We mould plastics and assemble small household appliances, and our retail customers want a corded window cleaning robot that sprays water as it wipes.
We plan 60,000 a year and need a design that suits our own presses.

1. It holds itself on vertical framed glass, wet or dry, and withstands a 30 N pull straight off the pane.
2. It works on panes from 0.4 x 0.4 m. It measures at most 330 x 165 mm, and stands at most 110 mm off the glass.
3. It weighs no more than 1.3 kg with its water.
4. It cleans a square metre in 2.5 minutes or less.
5. It carries 30 ml of water and sprays whichever way it points.
6. If the mains fail, it stays on the glass for at least 20 minutes.
7. It takes our safety rope, a 4 mm braid 4 m long that breaks at 150 kgf. A fall of the full rope length puts 520 N on the robot, and it must not come off the rope.
8. It runs from our 24 V, 3.75 A adapter and draws no more than 80 W. The adapter has an angled 5.5 x 2.5 mm barrel plug with an M8 x 0.75 lock nut.
9. It starts from a button or our infrared remote. The remote and the status lamps must work from both sides of the glass.
10. The wiping cloths come off by hand for washing.
11. Plastic that the battery rests on is flame class V-0.
12. Parts and assembly cost no more than 40 euros, without adapter and remote.
13. Our toolroom builds moulds with two side actions at most. Assembly is by hand, with gauges but no skilled fitting.

The designer's answer:

## What hangs on the glass

I plan for 1.1 kg dry and 1.13 kg with water, so 11.1 N pulls down the pane. Three cases size the robot:

- **Holding:** suction must give more than 30 N, and the cloths must turn it into grip.
- **Climbing:** if the body swings about one end with its centre 75 mm away, the pivot needs 11.1 x 0.075 = 0.83 N m when the body is level.
- **Falling:** 520 N arrives through the rope.

## How it walks and wipes

| Choice | Taken | Set aside, and why |
|---|---|---|
| Travel | Two turning pads; one stands while its motor swings the body round it | Two tracks beside a suction chamber. At 20 mm each they use a quarter of the 165 mm width without wiping, and need belts and pulleys as well as two drives |
| Suction | One central fan for both pads | A fan for each pad: a second motor, driver and balancing job against the 40 euro aim |
| Spray | Piezo mesh disc fed by felt | Pump and nozzle: another motor and hoses |

The wheel axes are 150 mm apart. The pads' 143 mm bodies leave 7 mm between them, which the pile nearly fills. Over the pile the robot is about 300 x 150 mm, so it can turn in short swings within a 0.4 m pane.

## Suction through the cloth

Air passes through each pad, its spoked wheel and a 12 x 28 mm port into a flat chamber, then into the fan. The cloth is both seal and filter. A floating PTFE ring, pressed by soft foam, seals each wheel's back.

The impeller is 64 mm across. At 22,000 rpm the blade tips run at 72 m/s; taking 45% of density times speed squared, 0.45 x 1.2 x 72² = 2.8 kPa. Counting only the 90 mm bore of each pad ring, the hold is 2 x 2,800 x π x 0.045² = 36 N.

Grip is the main risk. With both pads sharing the weight, friction must reach 11.1/36 = 0.31. If the turning pad gives nothing, the pivot pad alone needs 0.62. At that friction its ring, 56 mm in mean radius, would pass on only 18 x 0.62 x 0.056 = 0.62 N m even if it carried no weight, less than a level body asks. I therefore plan rows across the pane with the body near upright, where the pivot torque is lower. Even so, at 0.62 the weight alone uses up the pivot pad's grip, so the hold must grow.

## A wheel drive that fits under the cover

A bought gearmotor costs more than a plain can motor and gears from our own presses. The price aim decides for the second.

An upright motor on this 21 mm high gearbox would reach 84 mm, where the cover's inside is at 70. Raising the cover would use up the 110 mm limit. So the motor lies flat and drives a worm. With a lead angle of 6.7° in grease it doesn't lock by itself; the motor's own friction has to help it hold the wheel, which is to be tested.

The reduction is 31 x 42/15 x 45/15 = 260.4. With worm friction of 0.08 and 5% lost in each spur stage, about 52% of the torque arrives:

| | Needed | Given |
|---|---|---|
| Wheel torque, body level | 0.83 N m | 8 mN m x 260.4 x 0.52 = 1.08 N m |
| Short peak | pad drag on top | 1.9 N m at the 0.7 A limit |
| Speed | see below | 7,200/260.4 = 28 rpm, or 165°/s |

A 70° swing takes 0.42 s and moves the middle 86 mm, about 0.2 m/s. With a 0.2 m row that is 25 s per square metre before stops, edges and repeat passes. This leaves out the other pad's drag: sliding without turning, it resists with 150/56 = 2.7 times the torque that the pivot pad can pass on. It must therefore spin as it slides, and the swing's torque and speed be worked out for that.

A 683 ball bearing at the worm's far end takes the thrust both ways, so the motor's own bearings don't. The output shaft runs in two 688 bearings. There is no encoder: motor current and an inertial sensor show when the robot meets a frame.

## Catching a fall

A knot behind the side belt would load a thin ring that is only clamped in lap joints. Instead the rope's eye goes round a 5 mm hardened pin, captive between base and cover. The sockets are 10.5 mm apart, and the rope pulls 3.5 mm from the base's. The pin sees 520 x 3.5 x 7/10.5 = 1,210 N mm, or 99 MPa, which is little for hardened steel.

The base takes about 345 N and the cover 175 N. Gussets brace the base's socket, and ribs hold the cover's upright.

## Water, power and signals

The tank sits in one waist and holds 25.5 ml, with 7.4 ml more in its neck. Felt and lid take up 0.6 ml, and a normal fill leaves the top 4 mm of the neck, 1.9 ml, empty: 25.5 + 7.4 - 0.6 - 1.9 = 30.4 ml. A neck of 35 mm would add only 4.9 ml and need filling to the brim, so it is 51 mm long, and belt and cover are notched to suit. A felt mat covers the floor, which stands upright in use, and brings water to the wick.

The fan takes 13.6 V and 3 A. A 14.8 V, 1.3 Ah pack gives 1.3 x 0.9/3 = 0.39 h, or 23 minutes, with the wheels stopped. The button halts the wheels but leaves the fan running.

One set of lamps and receiver lies under the top window, and another looks through a lens in the base. Power leads cross the fan housing on either side of the motor's cup. No wire crosses a turning joint. Three leads to the cover have slack, so it can lie open beside the base.

## Pieces and how they are made

At 60,000 a year moulds pay for almost every shape. Walls are drafted, and tall posts are cored.

| Pieces | Material | Process and what it asks |
|---|---|---|
| Base | PC-ABS V0 | Moulded; carries the battery; no side action |
| Cover | PC-ABS V0 | Moulded; two side actions |
| Belt | ABS | Moulded; one side action |
| Tank and lid | ABS | Moulded, welded on a small ridge |
| Chamber lid | ABS | Moulded; flat sealing face |
| Fan carrier, impeller, shroud | PA6-GF30 | Moulded; shroud welded on, rim notched for balance |
| Gear case and lid, output gear | PA6-GF30 | Moulded; bearing seats formed to size; one side action in the lid, for the motor's screw holes |
| Worm wheel | PA6 | Moulded blank; helical teeth hobbed, as they would lock on a straight pull from the mould |
| Middle gear | Acetal | Moulded |
| Worm | Brass C360 | Turned in one chucking |
| Wheel shaft | Stainless 303 | Turned, flats milled |
| Wheel; pad ring | PBT-GF30; PP | Moulded; six snap catches |
| Stopper, atomiser ring | Silicone | Pressed, stripped off their beads |
| Button, bezel | ABS | Moulded |
| Gaskets, wheel seals, wicks, window, lens, badge, label | Foam, felt, PC, PET | Die cut |
| Battery pads | V-0 silicone foam | Die cut |
| Seal rings | PTFE | Cut from sheet |
| Boards | FR4 | Reflow soldered; the battery header's pins go through the board and are soldered afterwards |

Motors, bearings, pins, battery, pads, connectors, atomiser and screws are bought.

## Building and opening it

1. Build each drive on its lid, in plain view. The worm is pressed on to a gauge, so nobody has to shim it. Grease, close, run in and screw to the base.
2. Lay the chamber gasket and screw down its lid.
3. Fit the fan, which comes balanced on its carrier.
4. Fit main board, battery, belt, rope and pin, then the tank.
5. Plug in the cover's leads and the battery. Close with eight screws from below.
6. Fit seal rings, wheels and pads.

For service, the pads snap off and the eight screws open the body.

## Check against the brief

| Need | Verdict |
|---|---|
| 30 N pull | 36 N by estimate, so the pads don't lift. But the pull leaves 6 N on them, and carrying 11.1 N then takes a friction of 1.85: the robot slides unless wider bores in the pad rings raise the hold, as the 80 W leave little for a stronger fan. Suction and wet grip to be tested |
| Size, pane | Size met: about 300 x 150 x 96 mm of 330 x 165 x 110, including pile and plug; work on a 0.4 m pane to be tested |
| 1.3 kg | Not shown: 1.13 kg with water is planned; the pieces' masses must be added up |
| 2.5 min/m² | Not shown: 25 s of pure travel leaves out pad drag; to be worked out and tested |
| 30 ml, any direction | Volume met: 30.4 ml with the top 4 mm of the neck left empty; wick feed to be tested |
| 20 minutes | 23 by estimate with a new pack, but only 20 once it has lost 15% of its capacity, so a larger one is needed; to be tested, since suction drops once the pack falls below 13.6 V |
| 520 N fall | To be tested. I estimate 38 MPa in the cover's socket, close to what ABS bears, so the cover is moulded in PC-ABS, which by handbook yields at about 50 MPa. The body may need replacing after a fall, and the robot must be drop tested. The base's socket takes twice the cover's load, and its stress is still to be worked out |
| 80 W | 77 W by estimate. Fan 41, both wheels at their limit 34, charger 5, spray 1.5 and logic 0.7 would be about 2 W too many, and wheels just short of their limit could still pass 80 W. So the controller pauses the charger whenever the wheels together draw more than 25 W: at most 41 + 25 + 5 + 1.5 + 0.7 = 73.2 W with the charger, and 82.2 - 5 = 77.2 W without it. The 2.8 W left must also cover losses in the rail's diodes and the fan's driver; find these first, and lower the wheels' limit if they take more. The fan's share is an estimate, so the total must be measured. The adapter gives 90 W |
| Adapter plug | Met: locking M8 x 0.75 socket |
| Button, remote, lamps | Button on the cover, lamps and receivers on both faces; remote range to be tested |
| Cloths off by hand | About 50 N by estimate; to be tested |
| V-0 under battery | Met: the base is PC-ABS V0. The battery also bears on its pads, so these are V-0 silicone foam, and the cover that presses on the upper one is PC-ABS V0 too |
| 40 euros | Not costed; to be done before release. Own gearboxes, one fan and no encoders serve it |
| Two side actions, hand assembly | Side actions met: the cover needs two. Assembly to be tested: the worm is set by gauge, but notching the fan needs a balancing machine. So a supplier does that and delivers the fan balanced, at a price that counts toward the 40 euros |

Other trade-offs remain. Both pads share one chamber, so a leak at one weakens both. The controller therefore stops the wheels and sounds the alarm when the chamber's pressure sensor shows suction falling; the limit is to be found by test. The moulded bearing seats need trial shots to size their core pins. The fan has no rubber mounts, and the sounder has no opening of its own and must be heard through the exhaust slots.

design.py (build123d, millimetres) builds the pieces and their assembly, and ends with product, the parts list, where each made piece names the folder of its shop programs. Its other words: bodies: what moves as one, the first standing still; joins: how the copies of a body hold; joints: a tree, each at 0 in the pose drawn; couples: gears, screws, belts and cables; followers: pushed along until they touch; cables: drawn only; order: each copy with the way it comes from, and how far; show: about six seconds of the product at work; stands: false if it is held, hung or bolted down; mounted: what a wall, door or bench holds; in_place: wound, tied or threaded where it sits; yearly: how many are made in a year; spec: the ratings, loads, sizes and flows of such a product; drives: what moves each axis; tools: tool points with their payload. Part 1 of 3:

FILE: design.py
"""Twin-disc window cleaning robot with a side spray tank.

Body pieces are drawn in the body's frame: X along the length toward the indicator, Y toward the tank, Z up from the glass.
Pieces of a wheel drive are drawn about the wheel's axis, with X pointing outward.
"""
from functools import cache
from math import acos, atan2, cos, degrees, hypot, pi, radians, sin, sqrt, tan

from build123d import *


# ---- Outline and bands; profiles are (inset from the outline, height over the glass)
WHEEL_X = 75  # each wheel's axis from the middle
LOBE_R = 70
WAIST_Y = 63
WALL = 2
DRAFT = 0.75
BORE_DRAFT = 0.55
BASE_Z = 19
FLOOR_Z = BASE_Z + WALL
SEAM_Z = 34  # base to belt
LEDGE_Z = 47.5
COVER_Z = 50  # belt to cover
SHOULDER_Z = 59
BASE_SIDE = [(1, BASE_Z), (0.3, SEAM_Z)]
BELT_TOP_INSET = 0.7
COVER_INSET = 2.5
SHOULDER_INSET = 3.6
CHAMFER_ANGLE = 39.5
LIP = 1  # thickness of the lap joints' lips
LIP_H = 2.2
LAP_PLAY = 0.2
COVER_LAP_INSET = 3.7

# ---- Cover
DOME_Z = 91.5
DOME_R_ALONG = 385
DOME_R_ACROSS = 115
EDGE_R = 1.8
SHOULDER_R = 2
RIM_R = 3  # where the chamfer meets the scoops' floors
FOOT_R = (2, 1.2)  # at the foot of the fields' and the scoops' walls
LEDGE_R = 2
SCOOP_R = 188
SCOOP_Y = 32.3  # the scoop's wall from the middle, at the height SCOOP_TOP_Z
SCOOP_TOP_Z = 86
SCOOP_DRAFT = 3.5
SCOOP_FLOOR = (57, 64.6)  # y, z
SCOOP_SLOPE = 4
GRIP_DEPTH = 2.2  # finger pocket in the scoop's wall
GRIP_HALF = 51
GRIP_LOW_Z = 67.3
GRIP_TOP_Z = 83.8
GRIP_END_Z = 78.5
GRIP_R = 1
VENTS = 17
VENT_PITCH = 4.7
VENT_W = 2.2
VENT_LOW_Z = 74.8
FIELD_X = 60.5  # inner end of each sunk field, at the height FIELD_REF_Z
FIELD_HALF = 17.8
FIELD_REF_Z = 74
FIELD_SPREAD = 23.5
FIELD_DRAFT = 11
FIELD_CORNER = 5.5
FIELD_Z = 82.4  # the field's floor, carried on to the middle
FIELD_SLOPE = 7.5
FIELD_CROWN_R = 400
BADGE_D = 33.5
BADGE_Z = 94
BADGE_RIM_D = 36.5
BADGE_FOOT = (44.8, 84)  # diameter, height
BADGE_GROOVE_D = 43.5
BADGE_R = 1.3
FILM = 1  # window, lens and badge
FILM_SEAT = 0.8
WINDOW_X = (69.5, 108.5, 112.5)  # along the floor: inner edge, outer corners, outer arc
WINDOW_HALF = (15.5, 26)
WINDOW_SINK = 1.3
LABEL_X = 70
LABEL = (11.5, 34, 0.3)
LABEL_SINK = 0.4
BUTTON_X = -90.5
BUTTON_D = 11.5
BUTTON_DISH = (7, 0.25)
BEZEL_D = 17.5
BEZEL_H = 1
BEZEL_SINK = 0.3
BEZEL_LOW_Z = 67.3
BUTTON_STROKE = 0.25
BUTTON_PLAY = 0.4  # under the bezel, so that no tolerance holds the switch down
BEZEL_HOLE_D = 14.4
SOCKET_X = -119
SOCKET_SEAT_Z = 66.4
SOCKET_SEAT_D = 13
SOCKET_THREAD = 8  # M8 x 0.75 locking thread round a 5.5 x 2.5 barrel socket
SOCKET_FLAT = 3.5  # from its axis; it keeps the socket from turning
SOCKET_RIBS = (7, 60.5)  # from its axis, lower edge
ROPE_D = 4
ROPE_Z = 43
ROPE_HOLE = (9, 5)  # in the belt, for both strands of the rope's eye
KNOT_X = -150.5
ANCHOR = (5, 35)  # the steel pin that goes through that eye
ANCHOR_X = -135.5  # the cover's socket just passes the belt's lip
ANCHOR_Z = 22
ANCHOR_BOSS = (8.8, 39.5, COVER_Z)  # diameter, top in the base, lower end in the cover
ANCHOR_PLAY = 0.4  # at the mouths of both sockets
ANCHOR_TIE_Z = 52.6  # the ribs of the cover's socket end above the belt's lip
ANCHOR_BRACE = 1.1  # the ribs behind that socket, at their lower edge
ANCHOR_RIB = 1.8
ANCHOR_GUSSETS = [(0, 15, 29), (30, 15, 30), (-30, 15, 30), (58, 14, 34), (-58, 14, 34), (90, 15, 37), (-90, 15, 37)]  # angle, reach from the pin, top
ANCHOR_PATCH = (54, 0.8)  # diameter and height by which the floor is thicker round the socket
ANCHOR_TIES = (135, -135)  # ribs to the end wall

# ---- Tank, 30 ml
NECK_X = (-22, 29)  # long enough for 30 ml with the top 4 mm of the neck empty
NECK_Y = 43
NECK_TOP_Z = 64.8
NECK_CORNER = 5
NECK_PLAY = 0.3
TANK_X = (-31, 33)
TANK_Y = 37.2
TANK_INSET = 5.1
TANK_Z = 25
TANK_WALL = 1.5
TANK_EAR = 1.8
WELD_RIDGE = (0.6, 0.4)  # width and height of the lid's energy director
FILLER = (3.5, 48.3, 20, 5.5)  # x, y, length, width
STOPPER = (0.25, 0.7, 0.4)  # grip and bead over the filler, air hole
FLAP = 1.6
FLAP_Y = 57.5
TAB = (3, 53.5, 14)  # x, y, diameter
SPRAY_AT = (0, 47.6)
PIEZO = (16, 0.7)  # mesh disc: diameter, thickness
PIEZO_RING = (17.8, 11, 4.8)  # outside, bore, free height
SPRAY_D = 10
WICK = (10, 3.5)  # diameter, free height
WICK_MAT = 2

# ---- Screws for plastics and their bosses
BOSS_D = 6
PILOT_D = 2.3  # for 2.9 screws
PILOT_DEPTH = 10.5
CLEAR_D = 3.3
SMALL_BOSS_D = 4.6
SMALL_PILOT_D = 1.75  # for 2.2 screws
TOWER_R = 58.5  # case screws, from each wheel's axis
TOWER_ANGLES = [(52, -60, 115, -115), (52, -60, 122, -115)]  # upper end, lower end
TOWER_Z = COVER_Z
TOWER_D = 9.4
TOWER_WELL_D = 6.2
TOWER_TOP = 2.4

# ---- Wheels, rings and pads
PAD_R = 71.5
PILE = 3.2
TUFTS = 96  # in each row round the rim
PAD_H = 13.2
HEM_R = 58
STRETCH = 1.4  # the pad is sewn so much under its ring's radius
CLOTH = 4  # as the vacuum presses it
RING_R = (45, 67)
RING_RIM_Z = 9.5
COLLAR_R = (51.5, 53.2)
CATCHES = 6
CATCH_ARC = 17.4  # fills the gap between two spokes
CATCH_T = 0.95
BARB = 0.6
CATCH_RAMP = 50  # behind the barb: the ring comes off with about 50 N
CATCH_POINT = (9, 15.6, 0.5)  # from, to, width at the tip: the points turn the ring until the catches enter
STUD_ROWS = (49.5, 56.5, 63.5)  # the studs bite into the cloth and carry the torque
STUDS = 24  # in each row
STUD = (1.6, 0.6, 1.5)  # across at root and tip, height
SPOKES = 18
SPOKE_T = 1.5
SPOKE_Z = (6.3, 14.5)
SPOKE_ROOF = (0.3, 1.4)  # land and height of the spokes' lower edges, which the catches' points slide off
HOOP_R = (42.4, 44.8)
HOOP_LEAD_IN = (1.8, 3)  # centres the ring
HOOP_Z = 13
LAND_R = (47, 54)  # the face that the seal rubs on
LAND_Z = (13.5, 15.2)
HUB_D = 13
HUB_Z = (7, 17)
SEAL_R = (48, 52)
SEAL = 2.5  # soft foam, free; it is squeezed to 1.8, and presses the seal ring on the wheel
SEAL_RING = 2  # PTFE; it floats in the base's groove, which holds it before the wheel goes on
GROOVE_Z = 15.9

# ---- Wheel drive: worm and two spur stages, 260.4 to 1, in a closed case with 3 g of PAO grease with PTFE, NLGI 2
WORM_M, WORM_TEETH, WORM_PITCH_D, WORM_L = 0.8, 31, 6.8, 10
WORM_PLAY = 0.08  # on the centre distance: the nylon wheel swells
FIRST_M, FIRST_TEETH = 0.8, (15, 42)
LAST_M, LAST_TEETH = 1, (15, 45)
SHIFT = 0.3  # plus on the pinions, minus on their wheels
BACKLASH = 0.1  # of the module, off each tooth
WORM_WHEEL_AT = (25.2, -29)
GEAR_Z = 25.5
PINION_FACE = 8
MIDDLE_FACE = 6
WORM_WHEEL_FACE = 5
OUTPUT_Z = (32, 39)
OUTPUT_HUB = (13, 39.9)  # diameter, top: the gear is shut in between the shaft's step and the upper bearing
GEAR_TOP_Z = 39.5
END_PLAY = 0.2
PIN = (5, 22)
PIN_Z = 22.4
PIN_SEATS = (5.04, 4.96)  # a slip fit in the case, a press in the lid; both are blind
GEAR_BORE = 5.15
GATE_PAD = (6, 2.2)  # from the axis, width: a cluster gear's gate scar runs clear of the bosses that take its thrust
CASE_WALL = 1.8
CASE_Z = (22.4, 41.5)
CASE_ROOM = 1.3  # round the teeth
CASE_EARS = [(-19.6, 23.4), (-22, -22), (19.3, -48.7), (58, -19)]
EAR_D = 8
EAR_POST_D = 7
CLOSING_EARS = [(19, 23), (-8.5, -51.5)]  # two small screws keep the drive shut off the base
CLOSING_EAR = (6, 2.5, 47)  # diameter, screw hole, top of the lid's boss
SPIGOT_D = 20
SPIGOT_Z = 18.2
BEARING = (8, 16, 5)  # 688-2RS
BEARING_Z = (19.4, 40.2)
BEARING_LIP_D = 13.5
JOURNAL_FIT = 0.005  # k5, over a bearing's bore
JOURNAL_D = BEARING[0] + JOURNAL_FIT
SEAT_FIT = 0.02  # over a bearing's outside: the outer rings slide into seats that ground core pins mould to size
SEAT_LEAD_IN = 0.4
SHAFT_D = 10
SHAFT_Z = 9
GEAR_FLATS = 8.2
HUB_FLATS = 6
HUB_FLATS_Z = 17.5
SHAFT_CHAMFER = 0.4
SHAFT_TAP = (3, 7, 9.5)  # M3: thread and drilled depth
TAP_DRILL = 2.5
MOTOR_D, MOTOR_L, MOTOR_CAP = 27.7, 37.8, 5.5  # 385 can
MOTOR_BOSS_D = 10
MOTOR_SCREW_X = 8  # M2.5, each side of the shaft
MOTOR_SHAFT = (3.175, 7.5)
MOTOR_REAR = (2.5, 3)  # its rear boss, and the end of its shaft, on which the worm's press is backed
MOTOR_Y = -12
MOTOR_WALL = 2.5
MOTOR_WALL_X = (29.2, 52)
MOTOR_WALL_Z = 28.5
WORM_BOX = [(12, -12.2), (54, -12.2), (54, -22), (48.6, -44), (12, -44)]
WORM_HUB = (7, 2.5, 9)  # diameter, from and to, measured from the motor's face
WORM_BORE = 3.15  # 1/8 inch, 0.025 under
WORM_FLOOR = 8  # clear of the shaft's end: the worm is pressed on to a gauge from the motor's face
WORM_NECK = (4.2, 3.5)  # diameter at both ends of the thread, length at the far one
WORM_BEARING = (3, 7, 3)  # 683-ZZ at the worm's far end: it takes the thrust both ways
PEDESTAL = (1.3, 5.6, 3)  # the lid's pocket for that bearing: wall, slot between its shoulders, reach past the axis
THRUST_PLAY = 0.1  # less than the motor's own end float
WORM_GAP = 0.55  # the groove's width at its root
WORM_CHAMFER = 0.8
LEAD_IN = 0.3
FOAM = 2
FOAM_SQUEEZED = 1.4
SHAFT_GASKET_D = 28

# ---- Vacuum chamber and fan
CHAMBER = (47, 19.5, 5)  # half length, half width, corner
CHAMBER_Z = 29
PORT = (38, 12, 28)  # x, width, length of the opening over each wheel
DECK = (94, 68, 8)
DECK_SCREW = (39.5, 25.5)
GASKET_W = 4.6
INLET_D = 23
FAN_WALL_R = (34.7, 36.6)
CARRIER_Z = 50
CARRIER_SCREW = 29.3
CUP_R = 19.3
GUIDE_VANES = 11
VANE_LINE = [(33.6, 42), (27, 14), (20.3, 4)]  # radius, angle: they take the swirl at the rim and turn it into pressure on the way in
VANE_Z = 45.6
NIPPLE_AT = (41.5, -8)
NIPPLE_Z = 40
IMPELLER_D = 64
SHROUD_D = 65.2
EYE_D = 26.4
BLADES = 9
BLADE_T = 1.2
BLADE_LINE = [(14.5, 0), (23.5, 30), (31.2, 52)]  # radius, angle: swept back; seen from the cover it turns clockwise, which tightens its nut
BLADE_Z = (35.3, 43)
SHROUD_Z = (34.5, 36.5)
SHEAR_JOINT = (0.25, 0.45)  # interference and depth of the blades' weld
BALANCE_RIM = (29.6, 31.4, 1.2)  # radii and height of the stock that is cut into to balance the fan
IMPELLER_HUB_Z = (41, 46)
IMPELLER_BACK_D = 17  # the hub's back is wider than its seat on the motor, so that the gate scar lies beside that seat
FAN_MOTOR_D, FAN_MOTOR_H = 27.9, 25  # 2212 outrunner
FAN_STATOR = (22, 12)
FAN_FOOT = (25.6, 3.5)
FAN_STUD = (6, 14)
FAN_STUD_FLAT = 2.5
FAN_PILOT = 4  # the shaft is ground plain for this length, and centres the impeller
IMPELLER_BORE = 5.96
FAN_SCREWS = [(8, 0), (-8, 0), (0, 9.5), (0, -9.5)]  # M3
CARRIER_TOP = 2.6
LEAD_GUIDE = (6, 34.2, 59)  # length, inner face, top

# ---- Boards and battery
PCB = 1.6
MAIN_X = (49.5, 123.5)
MAIN_HALF = 42.5
MAIN_Z = 52
MAIN_HOLE_X = (54, 119)
MAIN_HOLE_Y = 38
LAMP_BOARD = (20, 58)
LAMP_HOLES = [(0, 19), (0, -19)]
LAMPS = [(6.5, 11), (6.5, -11), (-6.5, 6)]  # blue, orange, red
RECEIVER_AT = (-5.5, -6)
LAMP_X = 89.5
LAMP_Z = 61.5
LENS_Y = -49
LENS = (34, 21)
LOW_LAMP_Z = 26.5
BUTTON_BOARD = (22, 32)
BUTTON_HOLES = [(0, 12), (0, -12)]
SWITCH_Z = 58.5
SWITCH = (6, 3.5, 5)  # width, body height, plunger height
BATTERY = (54, 28.5, 34.5)  # four 703450 cells on edge, stacked along Y
BATTERY_AT = (-77.5, -42.5)
BATTERY_PLAY = 0.5
BATTERY_PAD = (30, 20, 6)  # soft foam on the pack's top and on its outer face
BATTERY_ROOM = 4.5  # for each pad; the cells can swell 10% into the outer one
BATTERY_RIB = 1.4
HEAT_SINK = (20, 4, 7)  # side, height, fins; under the fan's driver
FAN_DRIVER_X = 70
SENSOR_AT = (56.2, 18.5)
SENSOR = (7, 3.5, 3, 10)  # width, body height, nozzle, overall height

# ---- Connectors: pitch, width beyond the outer pins, depth, height, wall, how far the plug stands out
MICRO_FIT = (3, 6.6, 9.9, 4.4, 0.6, 7)  # Molex Micro-Fit 3.0
CLIP = (4.6, 2.15, 2.4)  # its two board clips: behind the mouth, beyond the outer pins, hole
VH = (3.96, 3.9, 14.6, 8.5, 0.8, 2)  # JST VH
VH_PINS = (13.4, 1.7)  # they go through the board: behind the mouth, hole
PH = (2, 5.9, 6, 5.5, 0.7, 2)  # JST PH
SH = (1, 3, 4.25, 2.9, 0.45, 1.8)  # JST SH
CONNECTORS = {"Supply": (MICRO_FIT, 2), "Fan": (MICRO_FIT, 3), "Battery": (VH, 3), "Motor": (PH, 2), "Atomiser": (PH, 2), "Lamp": (SH, 6), "Button": (SH, 2)}
MOUTH_IN = 0.8  # from a board's edge
INNER_MOUTH, SIDE_MOUTH = MAIN_X[0] + MOUTH_IN, MAIN_HALF - MOUTH_IN
MAIN_MOUTHS = {  # x, y, the way it faces
    "Supply": [(INNER_MOUTH, 28, 180)],
    "Fan": [(INNER_MOUTH, 7.5, 180)],
    "Button": [(INNER_MOUTH, -2.8, 180)],
    "Battery": [(INNER_MOUTH, -26.2, 180)],
    "Motor": [(78.5, SIDE_MOUTH, 90), (INNER_MOUTH, -14.2, 180)],
    "Atomiser": [(68, SIDE_MOUTH, 90)],
    "Lamp": [(LAMP_X, SIDE_MOUTH, 90), (70, -SIDE_MOUTH, -90)],
}
LAMP_MOUTH = (0, LAMP_BOARD[1] / 2 - MOUTH_IN, 90)
BUTTON_MOUTH = (BUTTON_BOARD[0] / 2 - MOUTH_IN, 0, 0)

# ---- Plug, lead and rope
LOCK_NUT = (11, 68.8, 77.8)  # diameter, from, to
PLUG_D = 10
PLUG_TOP_Z = 95.5
PLUG_ARM = (15, 9)  # length from the axis, side
PLUG_REACH = 25
LEAD_D = 3.6
FERRITE = (13, 30)
CARABINER = (5, 6.5, 10, 28.5)  # wire, radii of its two ends, their distance

HANG_Z = 300


def slope(angle):
    return tan(radians(angle))


def polar(r, angle):
    return r * cos(radians(angle)), r * sin(radians(angle))


def outline(inset=0.0, z=0.0):
    """The body's plan: two lobes and two waist arcs, all tangent."""
    waist_r = (WHEEL_X**2 + WAIST_Y**2 - LOBE_R**2) / (2 * (LOBE_R - WAIST_Y))
    dx, y = polar(LOBE_R - inset, 90 + degrees(atan2(WHEEL_X, WAIST_Y + waist_r)))
    x, tip, waist = WHEEL_X + dx, WHEEL_X + LOBE_R - inset, WAIST_Y - inset
    ring = [(x, -y), (tip, 0), (x, y), (0, waist), (-x, y), (-tip, 0), (-x, -y), (0, -waist), (x, -y)]
    return Wire([Edge.make_three_point_arc(*[(*p, z) for p in ring[k : k + 3]]) for k in (0, 2, 4, 6)])


def slab(*profile):
    """A solid of the body's plan whose side follows the profile."""
    with BuildPart() as body:
        loft([Face(outline(*point)) for point in profile], ruled=True)
    return body.solid()


def pegs(places, d, z0, z1, draft=DRAFT):
    """Round posts, or the pins of holes: d across at z0, narrowing toward z1 (widening, if the draft is negative)."""
    h = abs(z1 - z0)
    planes = [Plane((x, y, z0), z_dir=(0, 0, z1 - z0)) for x, y in places]
    return [Solid.make_cone(d / 2, d / 2 - h * slope(draft), h, p) if draft else Solid.make_cylinder(d / 2, h, p) for p in planes]


def block(x, y, z0, z1, corner=0.0, draft=DRAFT):
    """A rib or pocket over the spans x and y at z0, narrowing toward z1."""
    with BuildPart() as rib:
        for z, less in ((z0, 0), (z1, abs(z1 - z0) * slope(draft))):
            with BuildSketch(Plane((sum(x) / 2, sum(y) / 2, z))) as section:
                Rectangle(x[1] - x[0] - 2 * less, y[1] - y[0] - 2 * less)
                if corner:
                    fillet(section.vertices(), corner - less)
        loft(ruled=True)
    return rib.solid()


def turned(profile, at=(0, 0)):
    """A solid of revolution about an upright axis, from (radius, height) points."""
    with BuildPart() as body:
        with BuildSketch(Plane((*at, 0), x_dir=(1, 0, 0), z_dir=(0, -1, 0))):
            Polygon(*profile, align=None)
        revolve(axis=Axis((*at, 0), (0, 0, 1)))
    return body.solid()


def both_ends(shape):
    return [shape, shape.rotate(Axis.Z, 180)]


FIELD = Plane((0, 0, FIELD_Z)).rotated((0, FIELD_SLOPE, 0))  # floor of the field at the indicator end
FIELD_B = Plane((0, 0, FIELD_Z)).rotated((0, -FIELD_SLOPE, 0))  # and at the plug end


def dome(t=0.0):
    """The cover's crown, t under its skin."""
    r, z = DOME_R_ACROSS - t, DOME_Z - DOME_R_ACROSS
    y, h = polar(r, 45)
    arc = Edge.make_three_point_arc((0, -y, z + h), (0, 0, z + r), (0, y, z + h))
    section = Face(Wire([arc, *Wire.make_polygon([(0, y, z + h), (0, y, 0), (0, -y, 0), (0, -y, z + h)], close=False).edges()]))
    axis = Axis((0, 0, DOME_Z - DOME_R_ALONG), (0, 1, 0))
    return Solid.revolve(section.rotate(axis, -24), 48, axis)


def cover_side(t=0.0, low=COVER_Z):
    """The cover's band and chamfer, t under its skin."""
    lean = (SHOULDER_INSET - COVER_INSET) / (SHOULDER_Z - COVER_Z)
    knee = SHOULDER_Z - t * slope((90 - CHAMFER_ANGLE) / 2)
    band = [(COVER_INSET + t + lean * (z - COVER_Z), z) for z in (low, knee)]
    inner = band[1][0] + 11 / slope(CHAMFER_ANGLE)
    return slab(*band, (inner, knee + 11), (inner, 100))


def scoop_wall(t=0.0):
    """The room beside the wall of the finger scoop on the tank's side, t further in."""
    z0, z1 = 30, 100
    radius = lambda z: SCOOP_R + t + (z - SCOOP_TOP_Z) * slope(SCOOP_DRAFT)
    return Solid.make_cone(radius(z0), radius(z1), z1 - z0, Plane((0, SCOOP_Y + SCOOP_R, z0), x_dir=(0, 1, 0), z_dir=(0, 0, 1)))


def under_scoop(t=0.0):
    floor = Plane((0, *SCOOP_FLOOR)).rotated((-SCOOP_SLOPE, 0, 0))
    return floor * Solid.make_box(260, 80, 50, Plane((-130, -45, -50 - t)))


def field_wall(t=0.0):
    """The room inside the walls of the sunk field at the indicator end, t further out."""
    wires = []
    for z in (56, 96):
        more = t + (z - FIELD_REF_Z) * slope(FIELD_DRAFT)
        half = lambda x: FIELD_HALF + (x - FIELD_X) * slope(FIELD_SPREAD) + more / cos(radians(FIELD_SPREAD))
        x0, x1 = FIELD_X - more, 160
        face = Face(Wire.make_polygon([(x0, -half(x0), z), (x1, -half(x1), z), (x1, half(x1), z), (x0, half(x0), z)]))
        wires.append(face.fillet_2d(FIELD_CORNER + more, face.vertices().group_by(Axis.X)[0]).outer_wire())
    return Solid.make_loft(wires, ruled=True)


def under_field(t=0.0):
    return FIELD * Solid.make_cylinder(FIELD_CROWN_R - t, 140, Plane((40, 0, -FIELD_CROWN_R), x_dir=(0, 0, -1), z_dir=(1, 0, 0)))


def badge_boss(t=0.0):
    foot_d, foot_z = BADGE_FOOT
    top = BADGE_Z - FILM + FILM_SEAT - t
    with BuildPart() as boss:
        add(turned([(0, foot_z), (foot_d / 2 - 1.1 * t, foot_z), (BADGE_RIM_D / 2 - 0.7 * t, top), (0, top)]))
        fillet(boss.faces().sort_by(Axis.Z)[-1].edges(), BADGE_R)
    return boss.solid()


def badge_groove():
    """The shallow moat round the badge's boss, with a sloping outer bank."""
    return Rot(Z=40) * pegs([(0, 0)], BADGE_GROOVE_D - 7, 86, 95, -45)[0] - dome(0.7)


@cache
def shouldered_side():
    with BuildPart() as side:
        add(cover_side())
        fillet(side.edges().filter_by_position(Axis.Z, SHOULDER_Z - 0.1, SHOULDER_Z + 0.1), SHOULDER_R)
    return side.part


def field_floors(skin):
    return skin.faces().filter_by(GeomType.CYLINDER).sort_by(SortBy.AREA)[-2:]


def scoop_floors(skin):
    return skin.faces().filter_by(GeomType.PLANE).sort_by(SortBy.AREA)[-3:-1]


@cache
def cover_skin():
    """The cover's outer form as one solid."""
    with BuildPart() as spine:
        add(dome())
        add(block((-150, 150), (-76, 76), 40, 100, draft=0), mode=Mode.INTERSECT)
        add(both_ends(scoop_wall()) + both_ends(field_wall()), mode=Mode.SUBTRACT)
        top = spine.faces().filter_by(GeomType.TORUS).sort_by(SortBy.AREA)[-1]
        fillet([e for e in top.edges() if abs(e.center().Y) < 68 and abs(e.center().X) < 125], EDGE_R)
    with BuildPart() as skin:
        add(spine.part)
        add(both_ends(under_scoop() & scoop_wall(1.2)) + both_ends(under_field() & field_wall(1.2)))
        add(shouldered_side(), mode=Mode.INTERSECT)
        fillet([e for face in scoop_floors(skin) for e in face.edges() if abs(e.center().Y) > NECK_Y and e.length > 10], RIM_R)
        fillet([e for face in field_floors(skin) for e in face.edges() if abs(e.center().X) < WINDOW_X[1]], FOOT_R[0])
        fillet([face.edges().sort_by(SortBy.LENGTH)[-1] for face in scoop_floors(skin)], FOOT_R[1])
    return skin.part


def cover_room(t):
    """All that lies more than t under the cover's skin."""
    grip = block((-GRIP_HALF - t, GRIP_HALF + t), (0, 80), 55, 100, draft=-DRAFT)
    scoop = (scoop_wall(t) + (scoop_wall(t + GRIP_DEPTH) & grip)) - under_scoop(t)
    with BuildPart() as room:
        add(dome(t))
        add(cover_side(t, COVER_Z - 6), mode=Mode.INTERSECT)
        add(both_ends(scoop) + both_ends(field_wall(t) - under_field(t)), mode=Mode.SUBTRACT)
        add(badge_boss(t))
    return room.part


@cache
def side_cuts():
    """The finger pocket and its row of exhaust slots, on the tank's side."""
    side = Plane.XZ.offset(-90)
    sag = GRIP_TOP_Z - GRIP_END_Z
    with BuildPart() as pocket:
        with BuildSketch(side) as shape:
            with BuildLine():
                Polyline((-GRIP_HALF, GRIP_END_Z), (-GRIP_HALF, GRIP_LOW_Z), (GRIP_HALF, GRIP_LOW_Z), (GRIP_HALF, GRIP_END_Z))
                ThreePointArc((GRIP_HALF, GRIP_END_Z), (0, GRIP_TOP_Z), (-GRIP_HALF, GRIP_END_Z))
            make_face()
            fillet(shape.vertices().group_by(Axis.Y)[-1], 8)
            fillet(shape.vertices().group_by(Axis.Y)[0], 2)
        extrude(amount=70)
        add(scoop_wall(GRIP_DEPTH), mode=Mode.INTERSECT)
        fillet(pocket.faces().filter_by(GeomType.CONE).edges(), GRIP_R)
    with BuildPart() as slots:
        with BuildSketch(side):
            for k in range(VENTS):
                x = (k - (VENTS - 1) / 2) * VENT_PITCH
                top = GRIP_TOP_Z - sag * (x / GRIP_HALF) ** 2 - GRIP_R - 0.3
                with Locations((x, (top + VENT_LOW_Z) / 2)):
                    RectangleRounded(VENT_W, top - VENT_LOW_Z, 0.8)
        extrude(amount=70)
        add(scoop_wall(GRIP_DEPTH + WALL + 0.6), mode=Mode.INTERSECT)
    return pocket.part + slots.part


def window_shape(more=0.0):
    (x0, x1, x2), (y0, y1) = WINDOW_X, WINDOW_HALF
    with BuildSketch() as shape:
        with BuildLine():
            Polyline((x1, -y1), (x0, -y0), (x0, y0), (x1, y1))
            ThreePointArc((x1, y1), (x2, 0), (x1, -y1))
        make_face()
        fillet(shape.vertices(), 2.5)
        if more:
            offset(amount=more)
    return shape.face()


def sunk(face, depth):
    """The room over a face that lies so deep under a field's floor, open straight up."""
    return Solid.extrude(face.moved(Pos(0, 0, -depth)), (0, 0, 8))


def over_field_b(height):
    """All that lies more than this height over the floor at the plug end."""
    return FIELD_B * Solid.make_box(100, 60, 20, Plane((-150, -30, height)))


def neck(more=0.0, z0=COVER_Z, z1=NECK_TOP_Z):
    """The tank's neck before the cover's side trims it."""
    more += (COVER_Z - z0) * slope(DRAFT)
    return block((NECK_X[0] - more, NECK_X[1] + more), (NECK_Y - more, 75), z0, z1, NECK_CORNER + more)


def corners(x, y):
    return [(x, y), (-x, y), (-x, -y), (x, -y)]


def at_both_wheels(places):
    """Places of the wheel drive, in the body's frame."""
    return [(s * (WHEEL_X + x), s * y) for s in (1, -1) for x, y in places]


WHEELS = at_both_wheels([(0, 0)])
TOWERS = [at_both_wheels([polar(TOWER_R, a)])[end] for end, angles in enumerate(TOWER_ANGLES) for a in angles]
TANK_SCREWS = [(TANK_X[0] - 4.5, SPRAY_AT[1]), (TANK_X[1] + 4.5, SPRAY_AT[1])]
MAIN_HOLES = [(x, s * MAIN_HOLE_Y) for s in (1, -1) for x in MAIN_HOLE_X]  # the last stands on the gear lid
LAMP_SCREWS = [(LAMP_X + x, y) for x, y in LAMP_HOLES]
LOW_LAMP_SCREWS = [(y, LENS_Y + x) for x, y in LAMP_HOLES]
BUTTON_SCREWS = [(BUTTON_X + x, y) for x, y in BUTTON_HOLES]
DECK_Z = CHAMBER_Z + FOAM_SQUEEZED
EAR_Z = CASE_Z[1] - CASE_WALL
BATTERY_TOP_Z = FLOOR_Z + BATTERY[2]
BATTERY_WALL_Y = BATTERY_AT[1] - BATTERY[1] / 2 - BATTERY_ROOM
FAN_MOTOR_Z = IMPELLER_HUB_Z[1] + FAN_MOTOR_H
SPRAY_Z = (FLOOR_Z + TANK_Z) / 2
BUTTON_FLANGE_D, BUTTON_FLANGE_Z = BEZEL_HOLE_D - 0.8, BEZEL_LOW_Z - BUTTON_PLAY - 1.1


def anchor_boss(z0, z1, wall_x):
    """A socket for the rope's pin, tied to the end wall over its whole height."""
    return pegs([(ANCHOR_X, 0)], ANCHOR_BOSS[0], z0, z1, -DRAFT)[0] + block((wall_x, ANCHOR_X - 3), (-ANCHOR_RIB, ANCHOR_RIB), z0, z1, draft=-0.6)


def anchor_gusset(angle, reach, top, flat=0.0):
    """A rib from that socket down to the base's floor; it stays at its full height for the length flat."""
    root, r = FLOOR_Z - 0.5, ANCHOR_BOSS[0] / 2
    with BuildPart() as gusset:
        with BuildSketch(Plane.XZ):
            Polygon((r - 1, root), (reach, root), (reach, FLOOR_Z + 0.4), (r + flat, top), (r - 1, top), align=None)
        extrude(amount=ANCHOR_RIB, both=True)
        add(block((0, reach + 1), (-ANCHOR_RIB / 2, ANCHOR_RIB / 2), root, top, draft=0.6), mode=Mode.INTERSECT)
    return gusset.solid().moved(Pos(ANCHOR_X, 0) * Rot(0, 0, angle))


def anchor_brace():
    """Holds the cover's socket upright: a tie to a rib from wall to wall, and two gussets that run out into the plug's ribs."""
    side, low = SOCKET_RIBS
    x0, x1, half = SOCKET_X - side, SOCKET_X + side, ANCHOR_BRACE / 2
    spans = [((ANCHOR_X, x0), (-half, half)), ((x0 - half, x0 + half), (-LOBE_R, LOBE_R)), *[((x0, x1), (y - half, y + half)) for y in (side, -side)]]
    with BuildPart() as brace:
        add([block(*span, ANCHOR_TIE_Z, 70, draft=-0.6) for span in spans])
        with BuildSketch(Plane.XZ):
            Polygon((x0 + 1, ANCHOR_TIE_Z), (x1 + 1, ANCHOR_TIE_Z), (x1 + 1, low), (x1 - 1, low), align=None)
        extrude(amount=LOBE_R, both=True, mode=Mode.SUBTRACT)
    return brace.solid()


def keyed(d, flat, z0, z1, x=0.0):
    """A round with one flat, which faces +X."""
    return pegs([(x, 0)], d, z0, z1, 0)[0] & block((x - d, x + flat), (-d, d), z0, z1, draft=0)


@cache
def cover_shell():
    """The cover before its finger pockets and slots."""
    window = FIELD * window_shape(0.15)
    label = FIELD_B * Pos(-LABEL_X, 0) * Face.make_rect(LABEL[0] + 0.4, LABEL[1] + 0.4)
    socket, anchor = [(SOCKET_X, 0)], [(ANCHOR_X, 0)]
    mouth_d, mouth_z = ANCHOR[0] + ANCHOR_PLAY, ANCHOR_BOSS[2]
    pin_bore = pegs(anchor, mouth_d, mouth_z, 70, BORE_DRAFT) + pegs(anchor, mouth_d + 2 * SEAT_LEAD_IN, mouth_z, mouth_z + 1, 45)
    with BuildPart() as room:
        add(cover_room(WALL))
        add(slab((COVER_LAP_INSET, COVER_Z - 1), (COVER_LAP_INSET, COVER_Z + LIP_H + LAP_PLAY)))  # rebate for the belt's lip
        add(sunk(FIELD * window_shape(1.5), WINDOW_SINK + 1.7), mode=Mode.SUBTRACT)  # wall under the window
        add(pegs(socket, SOCKET_SEAT_D + 3, SOCKET_SEAT_Z - 2.2, 72, -DRAFT), mode=Mode.SUBTRACT)
        add(pegs(socket, SOCKET_SEAT_D - 1, SOCKET_SEAT_Z - 2.2, 60, 0))
        for side in (SOCKET_RIBS[0], -SOCKET_RIBS[0]):  # ribs that take a knock on the plug
            across = (side - 0.6, side + 0.6)
            add([block((SOCKET_X - 22, SOCKET_X + 16), across, SOCKET_RIBS[1], 80, draft=-0.6), block([SOCKET_X + v for v in across], (-26, 26), SOCKET_RIBS[1], 80, draft=-0.6)], mode=Mode.SUBTRACT)
        add(anchor_boss(ANCHOR_TIE_Z, 70, -WHEEL_X - LOBE_R) + anchor_brace() - pin_bore, mode=Mode.SUBTRACT)
        for places, d, pilot, z in ((TOWERS, BOSS_D, PILOT_D, TOWER_Z), (LAMP_SCREWS, SMALL_BOSS_D, SMALL_PILOT_D, LAMP_Z), (BUTTON_SCREWS, SMALL_BOSS_D, SMALL_PILOT_D, SWITCH_Z)):
            add([boss - hole for boss, hole in zip(pegs(places, d, z, 80, -DRAFT), pegs(places, pilot, z, 80, BORE_DRAFT))], mode=Mode.SUBTRACT)
        (x, y), (length, width, _), z = BATTERY_AT, BATTERY_PAD, BATTERY_TOP_Z + BATTERY_ROOM
        grid = [((x + dx - 0.55, x + dx + 0.55), (y - width / 2, y + width / 2)) for dx in (length * k / 5 for k in range(-2, 3))]
        add([block(*rib, z, 90, draft=-0.55) for rib in grid], mode=Mode.SUBTRACT)  # press on the battery's upper pad
    with BuildPart() as cover:
        add(cover_skin())
        add(badge_groove(), mode=Mode.SUBTRACT)
        add([badge_boss(), *pegs(socket, SOCKET_SEAT_D, SOCKET_SEAT_Z, SOCKET_SEAT_Z - 2, 0)])
        add(pegs([(0, 0)], BADGE_D + 0.3, BADGE_Z - FILM, 96, 0) + pegs(socket, SOCKET_SEAT_D, SOCKET_SEAT_Z, 72, 0), mode=Mode.SUBTRACT)
        add([sunk(window, WINDOW_SINK), sunk(label, LABEL_SINK)], mode=Mode.SUBTRACT)
        add(pegs([(BUTTON_X, 0)], BEZEL_D + 0.3, 60, 80, 0)[0] & over_field_b(-BEZEL_SINK), mode=Mode.SUBTRACT)
        add(room.part, mode=Mode.SUBTRACT)
        add(pegs(anchor, ANCHOR_BOSS[0], ANCHOR_TIE_Z, mouth_z)[0] - pin_bore)  # the socket reaches down to the rim, so that the pin stays in it in a fall
        add(pegs([(LAMP_X + x, y) for x, y in LAMPS + [RECEIVER_AT]], 6, 60, 80, 0), mode=Mode.SUBTRACT)  # light wells
        add([*pegs([(BUTTON_X, 0)], BEZEL_HOLE_D, 60, 80, 0), keyed(SOCKET_THREAD + 0.3, SOCKET_FLAT + 0.15, 60, 80, SOCKET_X)], mode=Mode.SUBTRACT)
        add(neck(NECK_PLAY, COVER_Z - 1, 70), mode=Mode.SUBTRACT)
    return cover.part


def make_cover():
    with BuildPart() as cover:
        add(cover_shell())
        add(both_ends(side_cuts()), mode=Mode.SUBTRACT)
    return cover.part


def rope_hole():
    """The rope's way through the belt at the plug end."""
    with BuildPart() as hole:
        with BuildSketch(Plane((-WHEEL_X - LOBE_R + WALL + 1.5, 0, ROPE_Z), x_dir=(0, 1, 0), z_dir=(-1, 0, 0))):
            SlotOverall(*ROPE_HOLE)
        extrude(amount=30, taper=-1)
    return hole.solid()


def neck_notch():
    """The tank's neck lies here, on the belt."""
    return block((NECK_X[0] - NECK_PLAY, NECK_X[1] + NECK_PLAY), (NECK_Y, 75), COVER_Z, COVER_Z + LIP_H + 1, draft=-2)


def belt_room():
    inner = COVER_LAP_INSET + LAP_PLAY + LIP
    return slab((WALL, SEAM_Z), (BELT_TOP_INSET + WALL, LEDGE_Z - 1), (inner, COVER_Z - 0.8), (inner, COVER_Z + LIP_H))


@cache
def belt_ring():
    """The belt before the rope's hole."""
    lap = BASE_SIDE[1][0] + LIP - LAP_PLAY
    lip = COVER_LAP_INSET + LAP_PLAY
    top = COVER_Z + LIP_H
    with BuildPart() as belt:
        add(slab((0, SEAM_Z), (BELT_TOP_INSET, LEDGE_Z), (COVER_INSET, COVER_Z)))
        fillet(belt.edges().filter_by_position(Axis.Z, LEDGE_Z - 0.1, LEDGE_Z + 0.1), LEDGE_R)
        add(slab((lip, COVER_Z), (lip, top)))
        add(slab((lap, SEAM_Z), (lap, SEAM_Z + LIP_H + 0.3)), mode=Mode.SUBTRACT)
        add([belt_room(), neck_notch()], mode=Mode.SUBTRACT)
    return belt.part


def make_belt():
    with BuildPart() as belt:
        add(belt_ring())
        add(rope_hole(), mode=Mode.SUBTRACT)
    return belt.part


def chamber_wall(more, z0, z1, draft):
    x, y, corner = (v + more for v in CHAMBER)
    return block((-x, x), (-y, y), z0, z1, corner, draft)


def post_holes(places, top, bottom):
    """A tall post is cored from both ends: the screw's pilot, an airtight web, and a wider hole from below."""
    return pegs(places, PILOT_D, top, top - PILOT_DEPTH, BORE_DRAFT) + pegs(places, 3, top - PILOT_DEPTH - 1.5, bottom, -DRAFT)


def make_base():
    inset, top, root = BASE_SIDE[1][0], SEAM_Z + LIP_H, FLOOR_Z - 0.5
    over_seal = [ear for ear in CASE_EARS if SEAL_R[0] - 3 < hypot(*ear) < SEAL_R[1] + 3]
    tall = [(MAIN_HOLES[:3], BOSS_D, MAIN_Z), (TANK_SCREWS, BOSS_D, COVER_Z - TANK_EAR), (at_both_wheels([ear for ear in CASE_EARS if ear not in over_seal]), EAR_POST_D, EAR_Z)]
    short = [(at_both_wheels(over_seal), EAR_POST_D, EAR_Z), (corners(*DECK_SCREW), BOSS_D, DECK_Z)]
    with BuildPart() as room:
        add(slab((BASE_SIDE[0][0] + WALL, FLOOR_Z), (inset + WALL, SEAM_Z), (inset + WALL, top)))
        fillet(room.edges().group_by(Axis.Z)[0], 0.8)
    (x, y), (dx, dy) = BATTERY_AT, (BATTERY[0] / 2 + BATTERY_PLAY, BATTERY[1] / 2 + BATTERY_PLAY)
    t, back, half = BATTERY_RIB, BATTERY_WALL_Y, BATTERY_PAD[0] / 2
    ribs = [((x - dx - t, x - dx), (y + 4, y + 13)), ((x + dx, x + dx + t), (y + 1, y + 11)), ((x - 22, x - 12), (y + dy, y + dy + t))]  # battery pocket
    buttresses = [((x - dx - 5.4, x - dx - 1), (y + 7.9, y + 9.1)), ((x + dx + 1, x + dx + 5.4), (y + 5.4, y + 6.6)), ((x - 17.6, x - 16.4), (y + dy + 1, y + dy + 5.4))]
    ribs += [((rib - 5, rib + 5), (TANK_Y - 1.4, TANK_Y)) for rib in (-22, 24)]  # the tank's track
    end, within = -WHEEL_X - LOBE_R, slab((BASE_SIDE[0][0] + 1.5, BASE_Z), (inset + 1.5, top))
    with BuildPart() as base:
        add(slab(*BASE_SIDE))
        fillet(base.edges().group_by(Axis.Z)[0], 1.5)
        add(slab((inset + LIP, SEAM_Z), (inset + LIP, top)))
        add(room.part, mode=Mode.SUBTRACT)
        for r in (SEAL_R[0] - 1.6, SEAL_R[1] + 0.2):  # groove for each wheel seal
            add([groove(r, r + 1.4, BASE_Z, GROOVE_Z).moved(Pos(at)) for at in WHEELS])
        add(chamber_wall(0, CHAMBER_Z, root, -DRAFT) - chamber_wall(-1.8, CHAMBER_Z, root, DRAFT))
        add([block(*rib, root, FLOOR_Z + 8) for rib in ribs] + [block(*rib, root, FLOOR_Z + 7) for rib in buttresses])
        add(block((x - half, x + half), (back - t - 0.3, back + 0.1), root, FLOOR_Z + BATTERY_PAD[1] + 2, draft=0.6))  # the battery's outer pad bears on this wall
        add([block((x + at - 0.6, x + at + 0.6), (-LOBE_R, back - 0.5), root, SEAM_Z - 1) & within for at in (-10, 0, 10)])
        add(pegs([(ANCHOR_X, 0)], ANCHOR_BOSS[0], ANCHOR_BOSS[1], root, -DRAFT))
        add(pegs([(ANCHOR_X, 0)], ANCHOR_PATCH[0], FLOOR_Z + ANCHOR_PATCH[1], root, -45)[0] & within)
        add([anchor_boss(SEAM_Z, root, end) & within, *[anchor_gusset(*gusset) for gusset in ANCHOR_GUSSETS], *[anchor_gusset(a, 16, SEAM_Z, 8) & within for a in ANCHOR_TIES]])
        add(pegs([(ANCHOR_X, 0)], ANCHOR[0] + ANCHOR_PLAY, ANCHOR_BOSS[1], ANCHOR_Z, BORE_DRAFT), mode=Mode.SUBTRACT)
        add(pegs(TOWERS, TOWER_D, TOWER_Z, root, -DRAFT) + pegs(LOW_LAMP_SCREWS, SMALL_BOSS_D, LOW_LAMP_Z, root, -DRAFT))
        add([post for places, d, z in tall + short for post in pegs(places, d, z, root, -DRAFT)])
        add([hole for places, _, z in short for hole in pegs(places, PILOT_D, z, FLOOR_Z, BORE_DRAFT)] + pegs(LOW_LAMP_SCREWS, SMALL_PILOT_D, LOW_LAMP_Z, root, BORE_DRAFT), mode=Mode.SUBTRACT)
        add([hole for places, _, z in tall for hole in post_holes(places, z, BASE_Z)], mode=Mode.SUBTRACT)
        add(pegs(TOWERS, TOWER_WELL_D, TOWER_Z - TOWER_TOP, BASE_Z, -DRAFT) + pegs(TOWERS, CLEAR_D, TOWER_Z, TOWER_Z - TOWER_TOP, 0), mode=Mode.SUBTRACT)
        with BuildSketch(Plane.XY.offset(BASE_Z)):
            with Locations(*WHEELS):
                Circle(SPIGOT_D / 2 + 0.1)
            with Locations((PORT[0], 0), (-PORT[0], 0)):
                RectangleRounded(*PORT[1:], 3)
            with Locations(SPRAY_AT):
                Circle(SPRAY_D / 2)
            with Locations(*[(y, LENS_Y + x) for x, y in LAMPS + [RECEIVER_AT]]):
                Circle(2.5)
        extrude(amount=WALL, mode=Mode.SUBTRACT)
        with BuildSketch(Plane.XY.offset(BASE_Z)):
            with Locations((0, LENS_Y)):
                RectangleRounded(LENS[0] + 0.3, LENS[1] + 0.3, 3.15)
        extrude(amount=FILM_SEAT, mode=Mode.SUBTRACT)
    return base.part


def make_window():
    with BuildPart() as window:
        extrude(window_shape(), FILM, dir=(0, 0, 1))
    return window.part


def make_lens():
    with BuildPart() as lens:
        with BuildSketch():
            RectangleRounded(*LENS, 3)
        extrude(amount=FILM)
    return lens.part


def make_badge():
    with BuildPart() as badge:
        with BuildSketch():
            Circle(BADGE_D / 2)
        extrude(amount=FILM)
    return badge.part


def make_label():
    with BuildPart() as label:
        with BuildSketch():
            RectangleRounded(*LABEL[:2], 1.2)
        extrude(amount=LABEL[2])
    return label.part


def button_key(more, z1):
    return block((BUTTON_X + 4.8, BUTTON_X + 6.6 + 3 * more), (-0.6 - more, 0.6 + more), BEZEL_LOW_Z - BUTTON_PLAY - 0.5, z1, draft=0)


def make_bezel():
    at = [(BUTTON_X, 0)]
    with BuildPart() as bezel:
        add(pegs(at, BEZEL_D, BEZEL_LOW_Z, 80)[0] & over_field_b(-BEZEL_SINK))
        add(pegs(at, BEZEL_HOLE_D - 0.3, 72, BEZEL_LOW_Z))
        add(over_field_b(BEZEL_H), mode=Mode.SUBTRACT)
        chamfer(bezel.faces().sort_by(Axis.Z)[-1].edges(), 0.4)
        add(pegs(at, BUTTON_D + 0.45, BEZEL_LOW_Z, 80, 0.6) + [button_key(0.2, BEZEL_LOW_Z + 2 + BUTTON_PLAY)], mode=Mode.SUBTRACT)
    return bezel.part


def make_button():
    at, flange = [(BUTTON_X, 0)], BUTTON_FLANGE_Z
    with BuildPart() as button:
        add(pegs(at, BUTTON_D, flange, 80, 0.6))
        add(over_field_b(BEZEL_H + 0.3), mode=Mode.SUBTRACT)
        chamfer(button.faces().sort_by(Axis.Z)[-1].edges(), 0.4)
        add(pegs(at, BUTTON_DISH[0], 80, flange)[0] & over_field_b(BEZEL_H + 0.3 - BUTTON_DISH[1]), mode=Mode.SUBTRACT)
        add(pegs(at, BUTTON_FLANGE_D, flange, BEZEL_LOW_Z - BUTTON_PLAY, 0) + [button_key(0, BEZEL_LOW_Z + 1.6)])
        add(pegs(at, BUTTON_D - 2.6, flange, 80)[0] - over_field_b(BEZEL_H - 1.3), mode=Mode.SUBTRACT)
        add(pegs(at, 2.4, SWITCH_Z + SWITCH[2], 71, -DRAFT))  # stem on the switch
    return button.part

def tank_wall(inset, z0, z1, draft=0.55):
    """The tank's plan, so far inside its rim; it narrows toward the bottom."""
    wires = []
    for z in (z0, z1):
        less = inset + max(COVER_Z - z, 0) * slope(draft)
        field = Face.make_rect(TANK_X[1] - TANK_X[0] - 2 * less, 60, Plane((sum(TANK_X) / 2, TANK_Y + less + 30, z)))
        face = (Face(outline(TANK_INSET + less, z)) & field).face()
        wires.append(face.fillet_2d(4 - less, face.vertices()).outer_wire())
    return Solid.make_loft(wires, ruled=True)


def make_tank():
    ring_d, bore, _ = PIEZO_RING
    x, y = SPRAY_AT
    with BuildPart() as room:
        add(tank_wall(TANK_WALL, TANK_Z + TANK_WALL, COVER_Z))
        fillet(room.edges().group_by(Axis.Z)[0], 0.8)
    with BuildPart() as tank:
        add(tank_wall(0, TANK_Z, COVER_Z))
        with BuildSketch(Plane.XY.offset(COVER_Z)):
            SlotCenterPoint((sum(TANK_X) / 2, y), TANK_SCREWS[1], EAR_D - 1)
            with Locations(*TANK_SCREWS):
                Circle(CLEAR_D / 2, mode=Mode.SUBTRACT)
        extrude(amount=-TANK_EAR)
        add(room.part, mode=Mode.SUBTRACT)
        add(pegs([SPRAY_AT], ring_d + 2, TANK_Z, TANK_Z - 3, 0))  # seat of the atomiser
        add(pegs([SPRAY_AT], ring_d - 0.2, TANK_Z, FLOOR_Z, 0) + pegs([SPRAY_AT], bore, TANK_Z, TANK_Z + 3, 0), mode=Mode.SUBTRACT)
        add(block((x, x + ring_d), (y - 1.2, y + 1.2), TANK_Z, FLOOR_Z, draft=0), mode=Mode.SUBTRACT)  # for its lead
    return tank.part


def filler(more, z0, z1):
    x, y, length, width = FILLER
    with BuildPart() as plug:
        with BuildSketch(Plane.XY.offset(z0)):
            with Locations((x, y)):
                SlotOverall(length + 2 * more, width + 2 * more)
        extrude(amount=z1 - z0)
    return plug.part


def make_tank_lid():
    """It is drawn with the ridge on its face, which melts into the tank's rim when the two are welded."""
    width, height = WELD_RIDGE
    weld = TANK_INSET + 1.1  # the neck's outer wall stands on the tank's rim
    room = neck(-TANK_WALL, COVER_Z - 2, NECK_TOP_Z - TANK_WALL) & cover_side(TANK_WALL, COVER_Z - 3) & slab((weld, COVER_Z - 3), (weld + 0.3, NECK_TOP_Z))
    with BuildPart() as lid:
        add(tank_wall(0, COVER_Z, COVER_Z + TANK_WALL))
        add(neck() & shouldered_side())
        add(tank_wall(TANK_WALL + 0.14, COVER_Z - 1, COVER_Z, 0) - tank_wall(TANK_WALL + 1.1, COVER_Z - 1, COVER_Z, 0))  # locating lip
        add(tank_wall((TANK_WALL - width) / 2, COVER_Z - height, COVER_Z, 35) - tank_wall((TANK_WALL + width) / 2, COVER_Z - height, COVER_Z, -35))
        add([room, filler(0, NECK_TOP_Z - 3, NECK_TOP_Z + 1)], mode=Mode.SUBTRACT)
    return lid.part


def make_stopper():
    x0, x1 = NECK_X[0] + 0.5, NECK_X[1] - 0.5
    (grip, bead, air), under = STOPPER, NECK_TOP_Z - TANK_WALL
    with BuildPart() as stopper:
        with BuildSketch(Plane.XY.offset(NECK_TOP_Z)) as flap:
            Polygon((x0, NECK_Y + 0.3), (x1, NECK_Y + 0.3), (x1, FLAP_Y), (x0 + 4, FLAP_Y), (x0, FLAP_Y - 5), align=None)
            fillet(flap.vertices().group_by(Axis.Y)[0], NECK_CORNER - 0.5)
            fillet(flap.vertices().group_by(Axis.X)[-1].sort_by(Axis.Y)[-1], 1.5)
            with Locations(TAB[:2]):
                Circle(TAB[2] / 2)  # pull tab
        extrude(amount=FLAP)
        add([filler(grip, under, NECK_TOP_Z), filler(bead, under - 1.7, under)])  # the bead catches under the lid
        chamfer(stopper.edges().group_by(Axis.Z)[0], 1)
        add(filler(-1.2, under - 1.7, NECK_TOP_Z), mode=Mode.SUBTRACT)
        add(pegs([FILLER[:2]], air, NECK_TOP_Z, NECK_TOP_Z + FLAP, 0), mode=Mode.SUBTRACT)  # lets air in; too fine for water to run out
    return stopper.part


def make_wick_mat():
    """Lines the tank's floor, which stands upright in use, and lifts the last of the water to the wick."""
    floor = tank_wall(TANK_WALL - 0.2, TANK_Z + TANK_WALL, COVER_Z).faces().sort_by(Axis.Z)[0]
    with BuildPart() as mat:
        extrude(floor.moved(Pos(0, 0, -TANK_Z - TANK_WALL)), WICK_MAT, dir=(0, 0, 1))
    return mat.part


def make_wick():
    with BuildPart() as wick:
        with BuildSketch():
            Circle(WICK[0] / 2)
        extrude(amount=WICK[1])
    return wick.part


def make_atomiser_ring():
    d, bore, h = PIEZO_RING
    low, high = (h - PIEZO[1]) / 2, (h + PIEZO[1]) / 2
    with BuildPart() as ring:
        add(turned([(bore / 2, 0), (d / 2, 0), (d / 2, h), (bore / 2, h), (bore / 2, high), (PIEZO[0] / 2, high), (PIEZO[0] / 2, low), (bore / 2, low)]))
        add(block((0, d), (-1.2, 1.2), 0, low, draft=0), mode=Mode.SUBTRACT)  # for the disc's leads
    return ring.part


def make_atomiser():
    with BuildPart() as disc:
        Cylinder(PIEZO[0] / 2, PIEZO[1])
        with Locations((0, 0, -0.15)):
            Cylinder(PIEZO[0] / 4, PIEZO[1], mode=Mode.SUBTRACT)  # the drilled foil inside the ceramic ring
    return disc.part


def flat_ring(bore, d, thickness):
    with BuildPart() as ring:
        with BuildSketch():
            Circle(d / 2)
            Circle(bore / 2, mode=Mode.SUBTRACT)
        extrude(amount=thickness)
    return ring.part


def make_wheel_seal():
    return flat_ring(2 * SEAL_R[0], 2 * SEAL_R[1], SEAL)


def make_seal_ring():
    return flat_ring(2 * SEAL_R[0], 2 * SEAL_R[1], SEAL_RING)


def make_shaft_gasket():
    return flat_ring(SPIGOT_D, SHAFT_GASKET_D, FOAM)


def make_chamber_gasket():
    x, y, corner = (v + GASKET_W / 2 - 0.9 for v in CHAMBER)
    with BuildPart() as gasket:
        with BuildSketch():
            RectangleRounded(2 * x, 2 * y, corner)
            with Locations(*corners(*DECK_SCREW)):
                Circle(BOSS_D / 2 + 3.3)
                Circle(BOSS_D / 2 + 0.1, mode=Mode.SUBTRACT)
            RectangleRounded(2 * (x - GASKET_W), 2 * (y - GASKET_W), corner - GASKET_W, mode=Mode.SUBTRACT)
        extrude(amount=FOAM)
    return gasket.part


def make_battery_pad():
    with BuildPart() as pad:
        with BuildSketch():
            RectangleRounded(*BATTERY_PAD[:2], 2)
        extrude(amount=BATTERY_PAD[2])
    return pad.part


def flatted(d, across, z0, z1, draft=0):
    """A round with two flats, which face along Y."""
    return pegs([(0, 0)], d, z0, z1, draft)[0] & block((-d, d), (-across / 2, across / 2), z0, z1, draft=draft)


def make_wheel():
    axis, reach = [(0, 0)], COLLAR_R[0] - 0.2
    (land, roof), (ease, ease_h), low = SPOKE_ROOF, HOOP_LEAD_IN, SPOKE_Z[0]
    span = (HUB_D / 2 - 1, reach), (-SPOKE_T / 2, SPOKE_T / 2)
    lean = lambda z: (HOOP_Z - z) * slope(DRAFT)
    with BuildPart() as spoke:
        for z, half, end in ((low, land / 2, reach - roof), (low + roof, SPOKE_T / 2 - lean(low + roof), reach - lean(low + roof)), (HOOP_Z, SPOKE_T / 2, reach)):
            with BuildSketch(Plane.XY.offset(z)):
                Polygon((span[0][0] + lean(z), -half), (end, -half), (end, half), (span[0][0] + lean(z), half), align=None)
        loft(ruled=True)
        add(block(*span, HOOP_Z, SPOKE_Z[1]))
    with BuildPart() as wheel:
        add(pegs(axis, HUB_D, HOOP_Z, HUB_Z[0]) + pegs(axis, HUB_D, HOOP_Z, HUB_Z[1]))
        with PolarLocations(0, SPOKES):
            add(spoke.part)
        add(turned([(HOOP_R[0], HOOP_Z), (HOOP_R[0] + lean(low), low), (HOOP_R[1] - ease, low), (HOOP_R[1] - lean(low + ease_h), low + ease_h), (HOOP_R[1], HOOP_Z)]))  # the ring's catches hook over this
        add(turned([(LAND_R[0], LAND_Z[0]), (LAND_R[1], LAND_Z[0]), (LAND_R[1], LAND_Z[1]), (LAND_R[0], LAND_Z[1])]))
        add([flatted(BEARING[0] + 0.06, HUB_FLATS + 0.05, SHAFT_Z, HUB_Z[1], -BORE_DRAFT), *pegs(axis, 3.4, HUB_Z[0], SHAFT_Z, 0)], mode=Mode.SUBTRACT)
        chamfer(wheel.faces().sort_by(Axis.Z)[-1].inner_wires()[0].edges(), 0.4)
    return wheel.part


HOOK_Z = HOOP_Z - 0.1  # the ramp passes just over the hoop's edge
NOSE_Z = HOOK_Z + (RING_R[0] - HOOP_R[1] + BARB) / slope(CATCH_RAMP)


def make_pad_ring():
    (r0, r1), top, tip = RING_R, CLOTH + WALL, HOOP_R[1] - BARB
    (shoulder, end, point), half = CATCH_POINT, r0 * sin(radians(CATCH_ARC / 2))
    flank, nose = half - (shoulder - top) * slope(DRAFT), NOSE_Z + 0.3
    with BuildPart() as catch:
        with BuildSketch(Plane.YZ.rotated((0, 0, 180 / SPOKES)).offset(r0 - 3)):
            Polygon((-half, top), (half, top), (flank, shoulder), (point / 2, end), (-point / 2, end), (-flank, shoulder), align=None)
        extrude(amount=6)
        add(turned([(r0 + 0.1, top), (r0 + 0.1 + CATCH_T, top), (r0 + CATCH_T, nose), (r0 + CATCH_T - 0.15, end), (r0 + 0.25, end), (tip, nose), (tip, NOSE_Z), (r0, HOOK_Z)]), mode=Mode.INTERSECT)
    with BuildPart() as ring:
        add(turned([(r0 + 0.1, CLOTH), (r1 - 0.8, CLOTH), (r1, CLOTH + 0.8), (r1 - 0.1, RING_RIM_Z), (r1 - 1.6, RING_RIM_Z), (r1 - 1.7, top), (COLLAR_R[1], top), (COLLAR_R[1] - 0.1, LAND_Z[0]),
                    (COLLAR_R[0] + 0.4, LAND_Z[0]), (COLLAR_R[0] + 0.1, LAND_Z[0] - 0.6), (COLLAR_R[0], top), (r0 + 0.1, top)]))  # the collar seals on the wheel
        with PolarLocations(0, CATCHES):
            add(catch.part)
        studs = [polar(r, (k + row / 2) * 360 / STUDS) for row, r in enumerate(STUD_ROWS) for k in range(STUDS)]
        add([Solid.make_cone(STUD[0] / 2, STUD[1] / 2, STUD[2], Plane((*at, CLOTH), z_dir=(0, 0, -1))) for at in studs])
    return ring.part
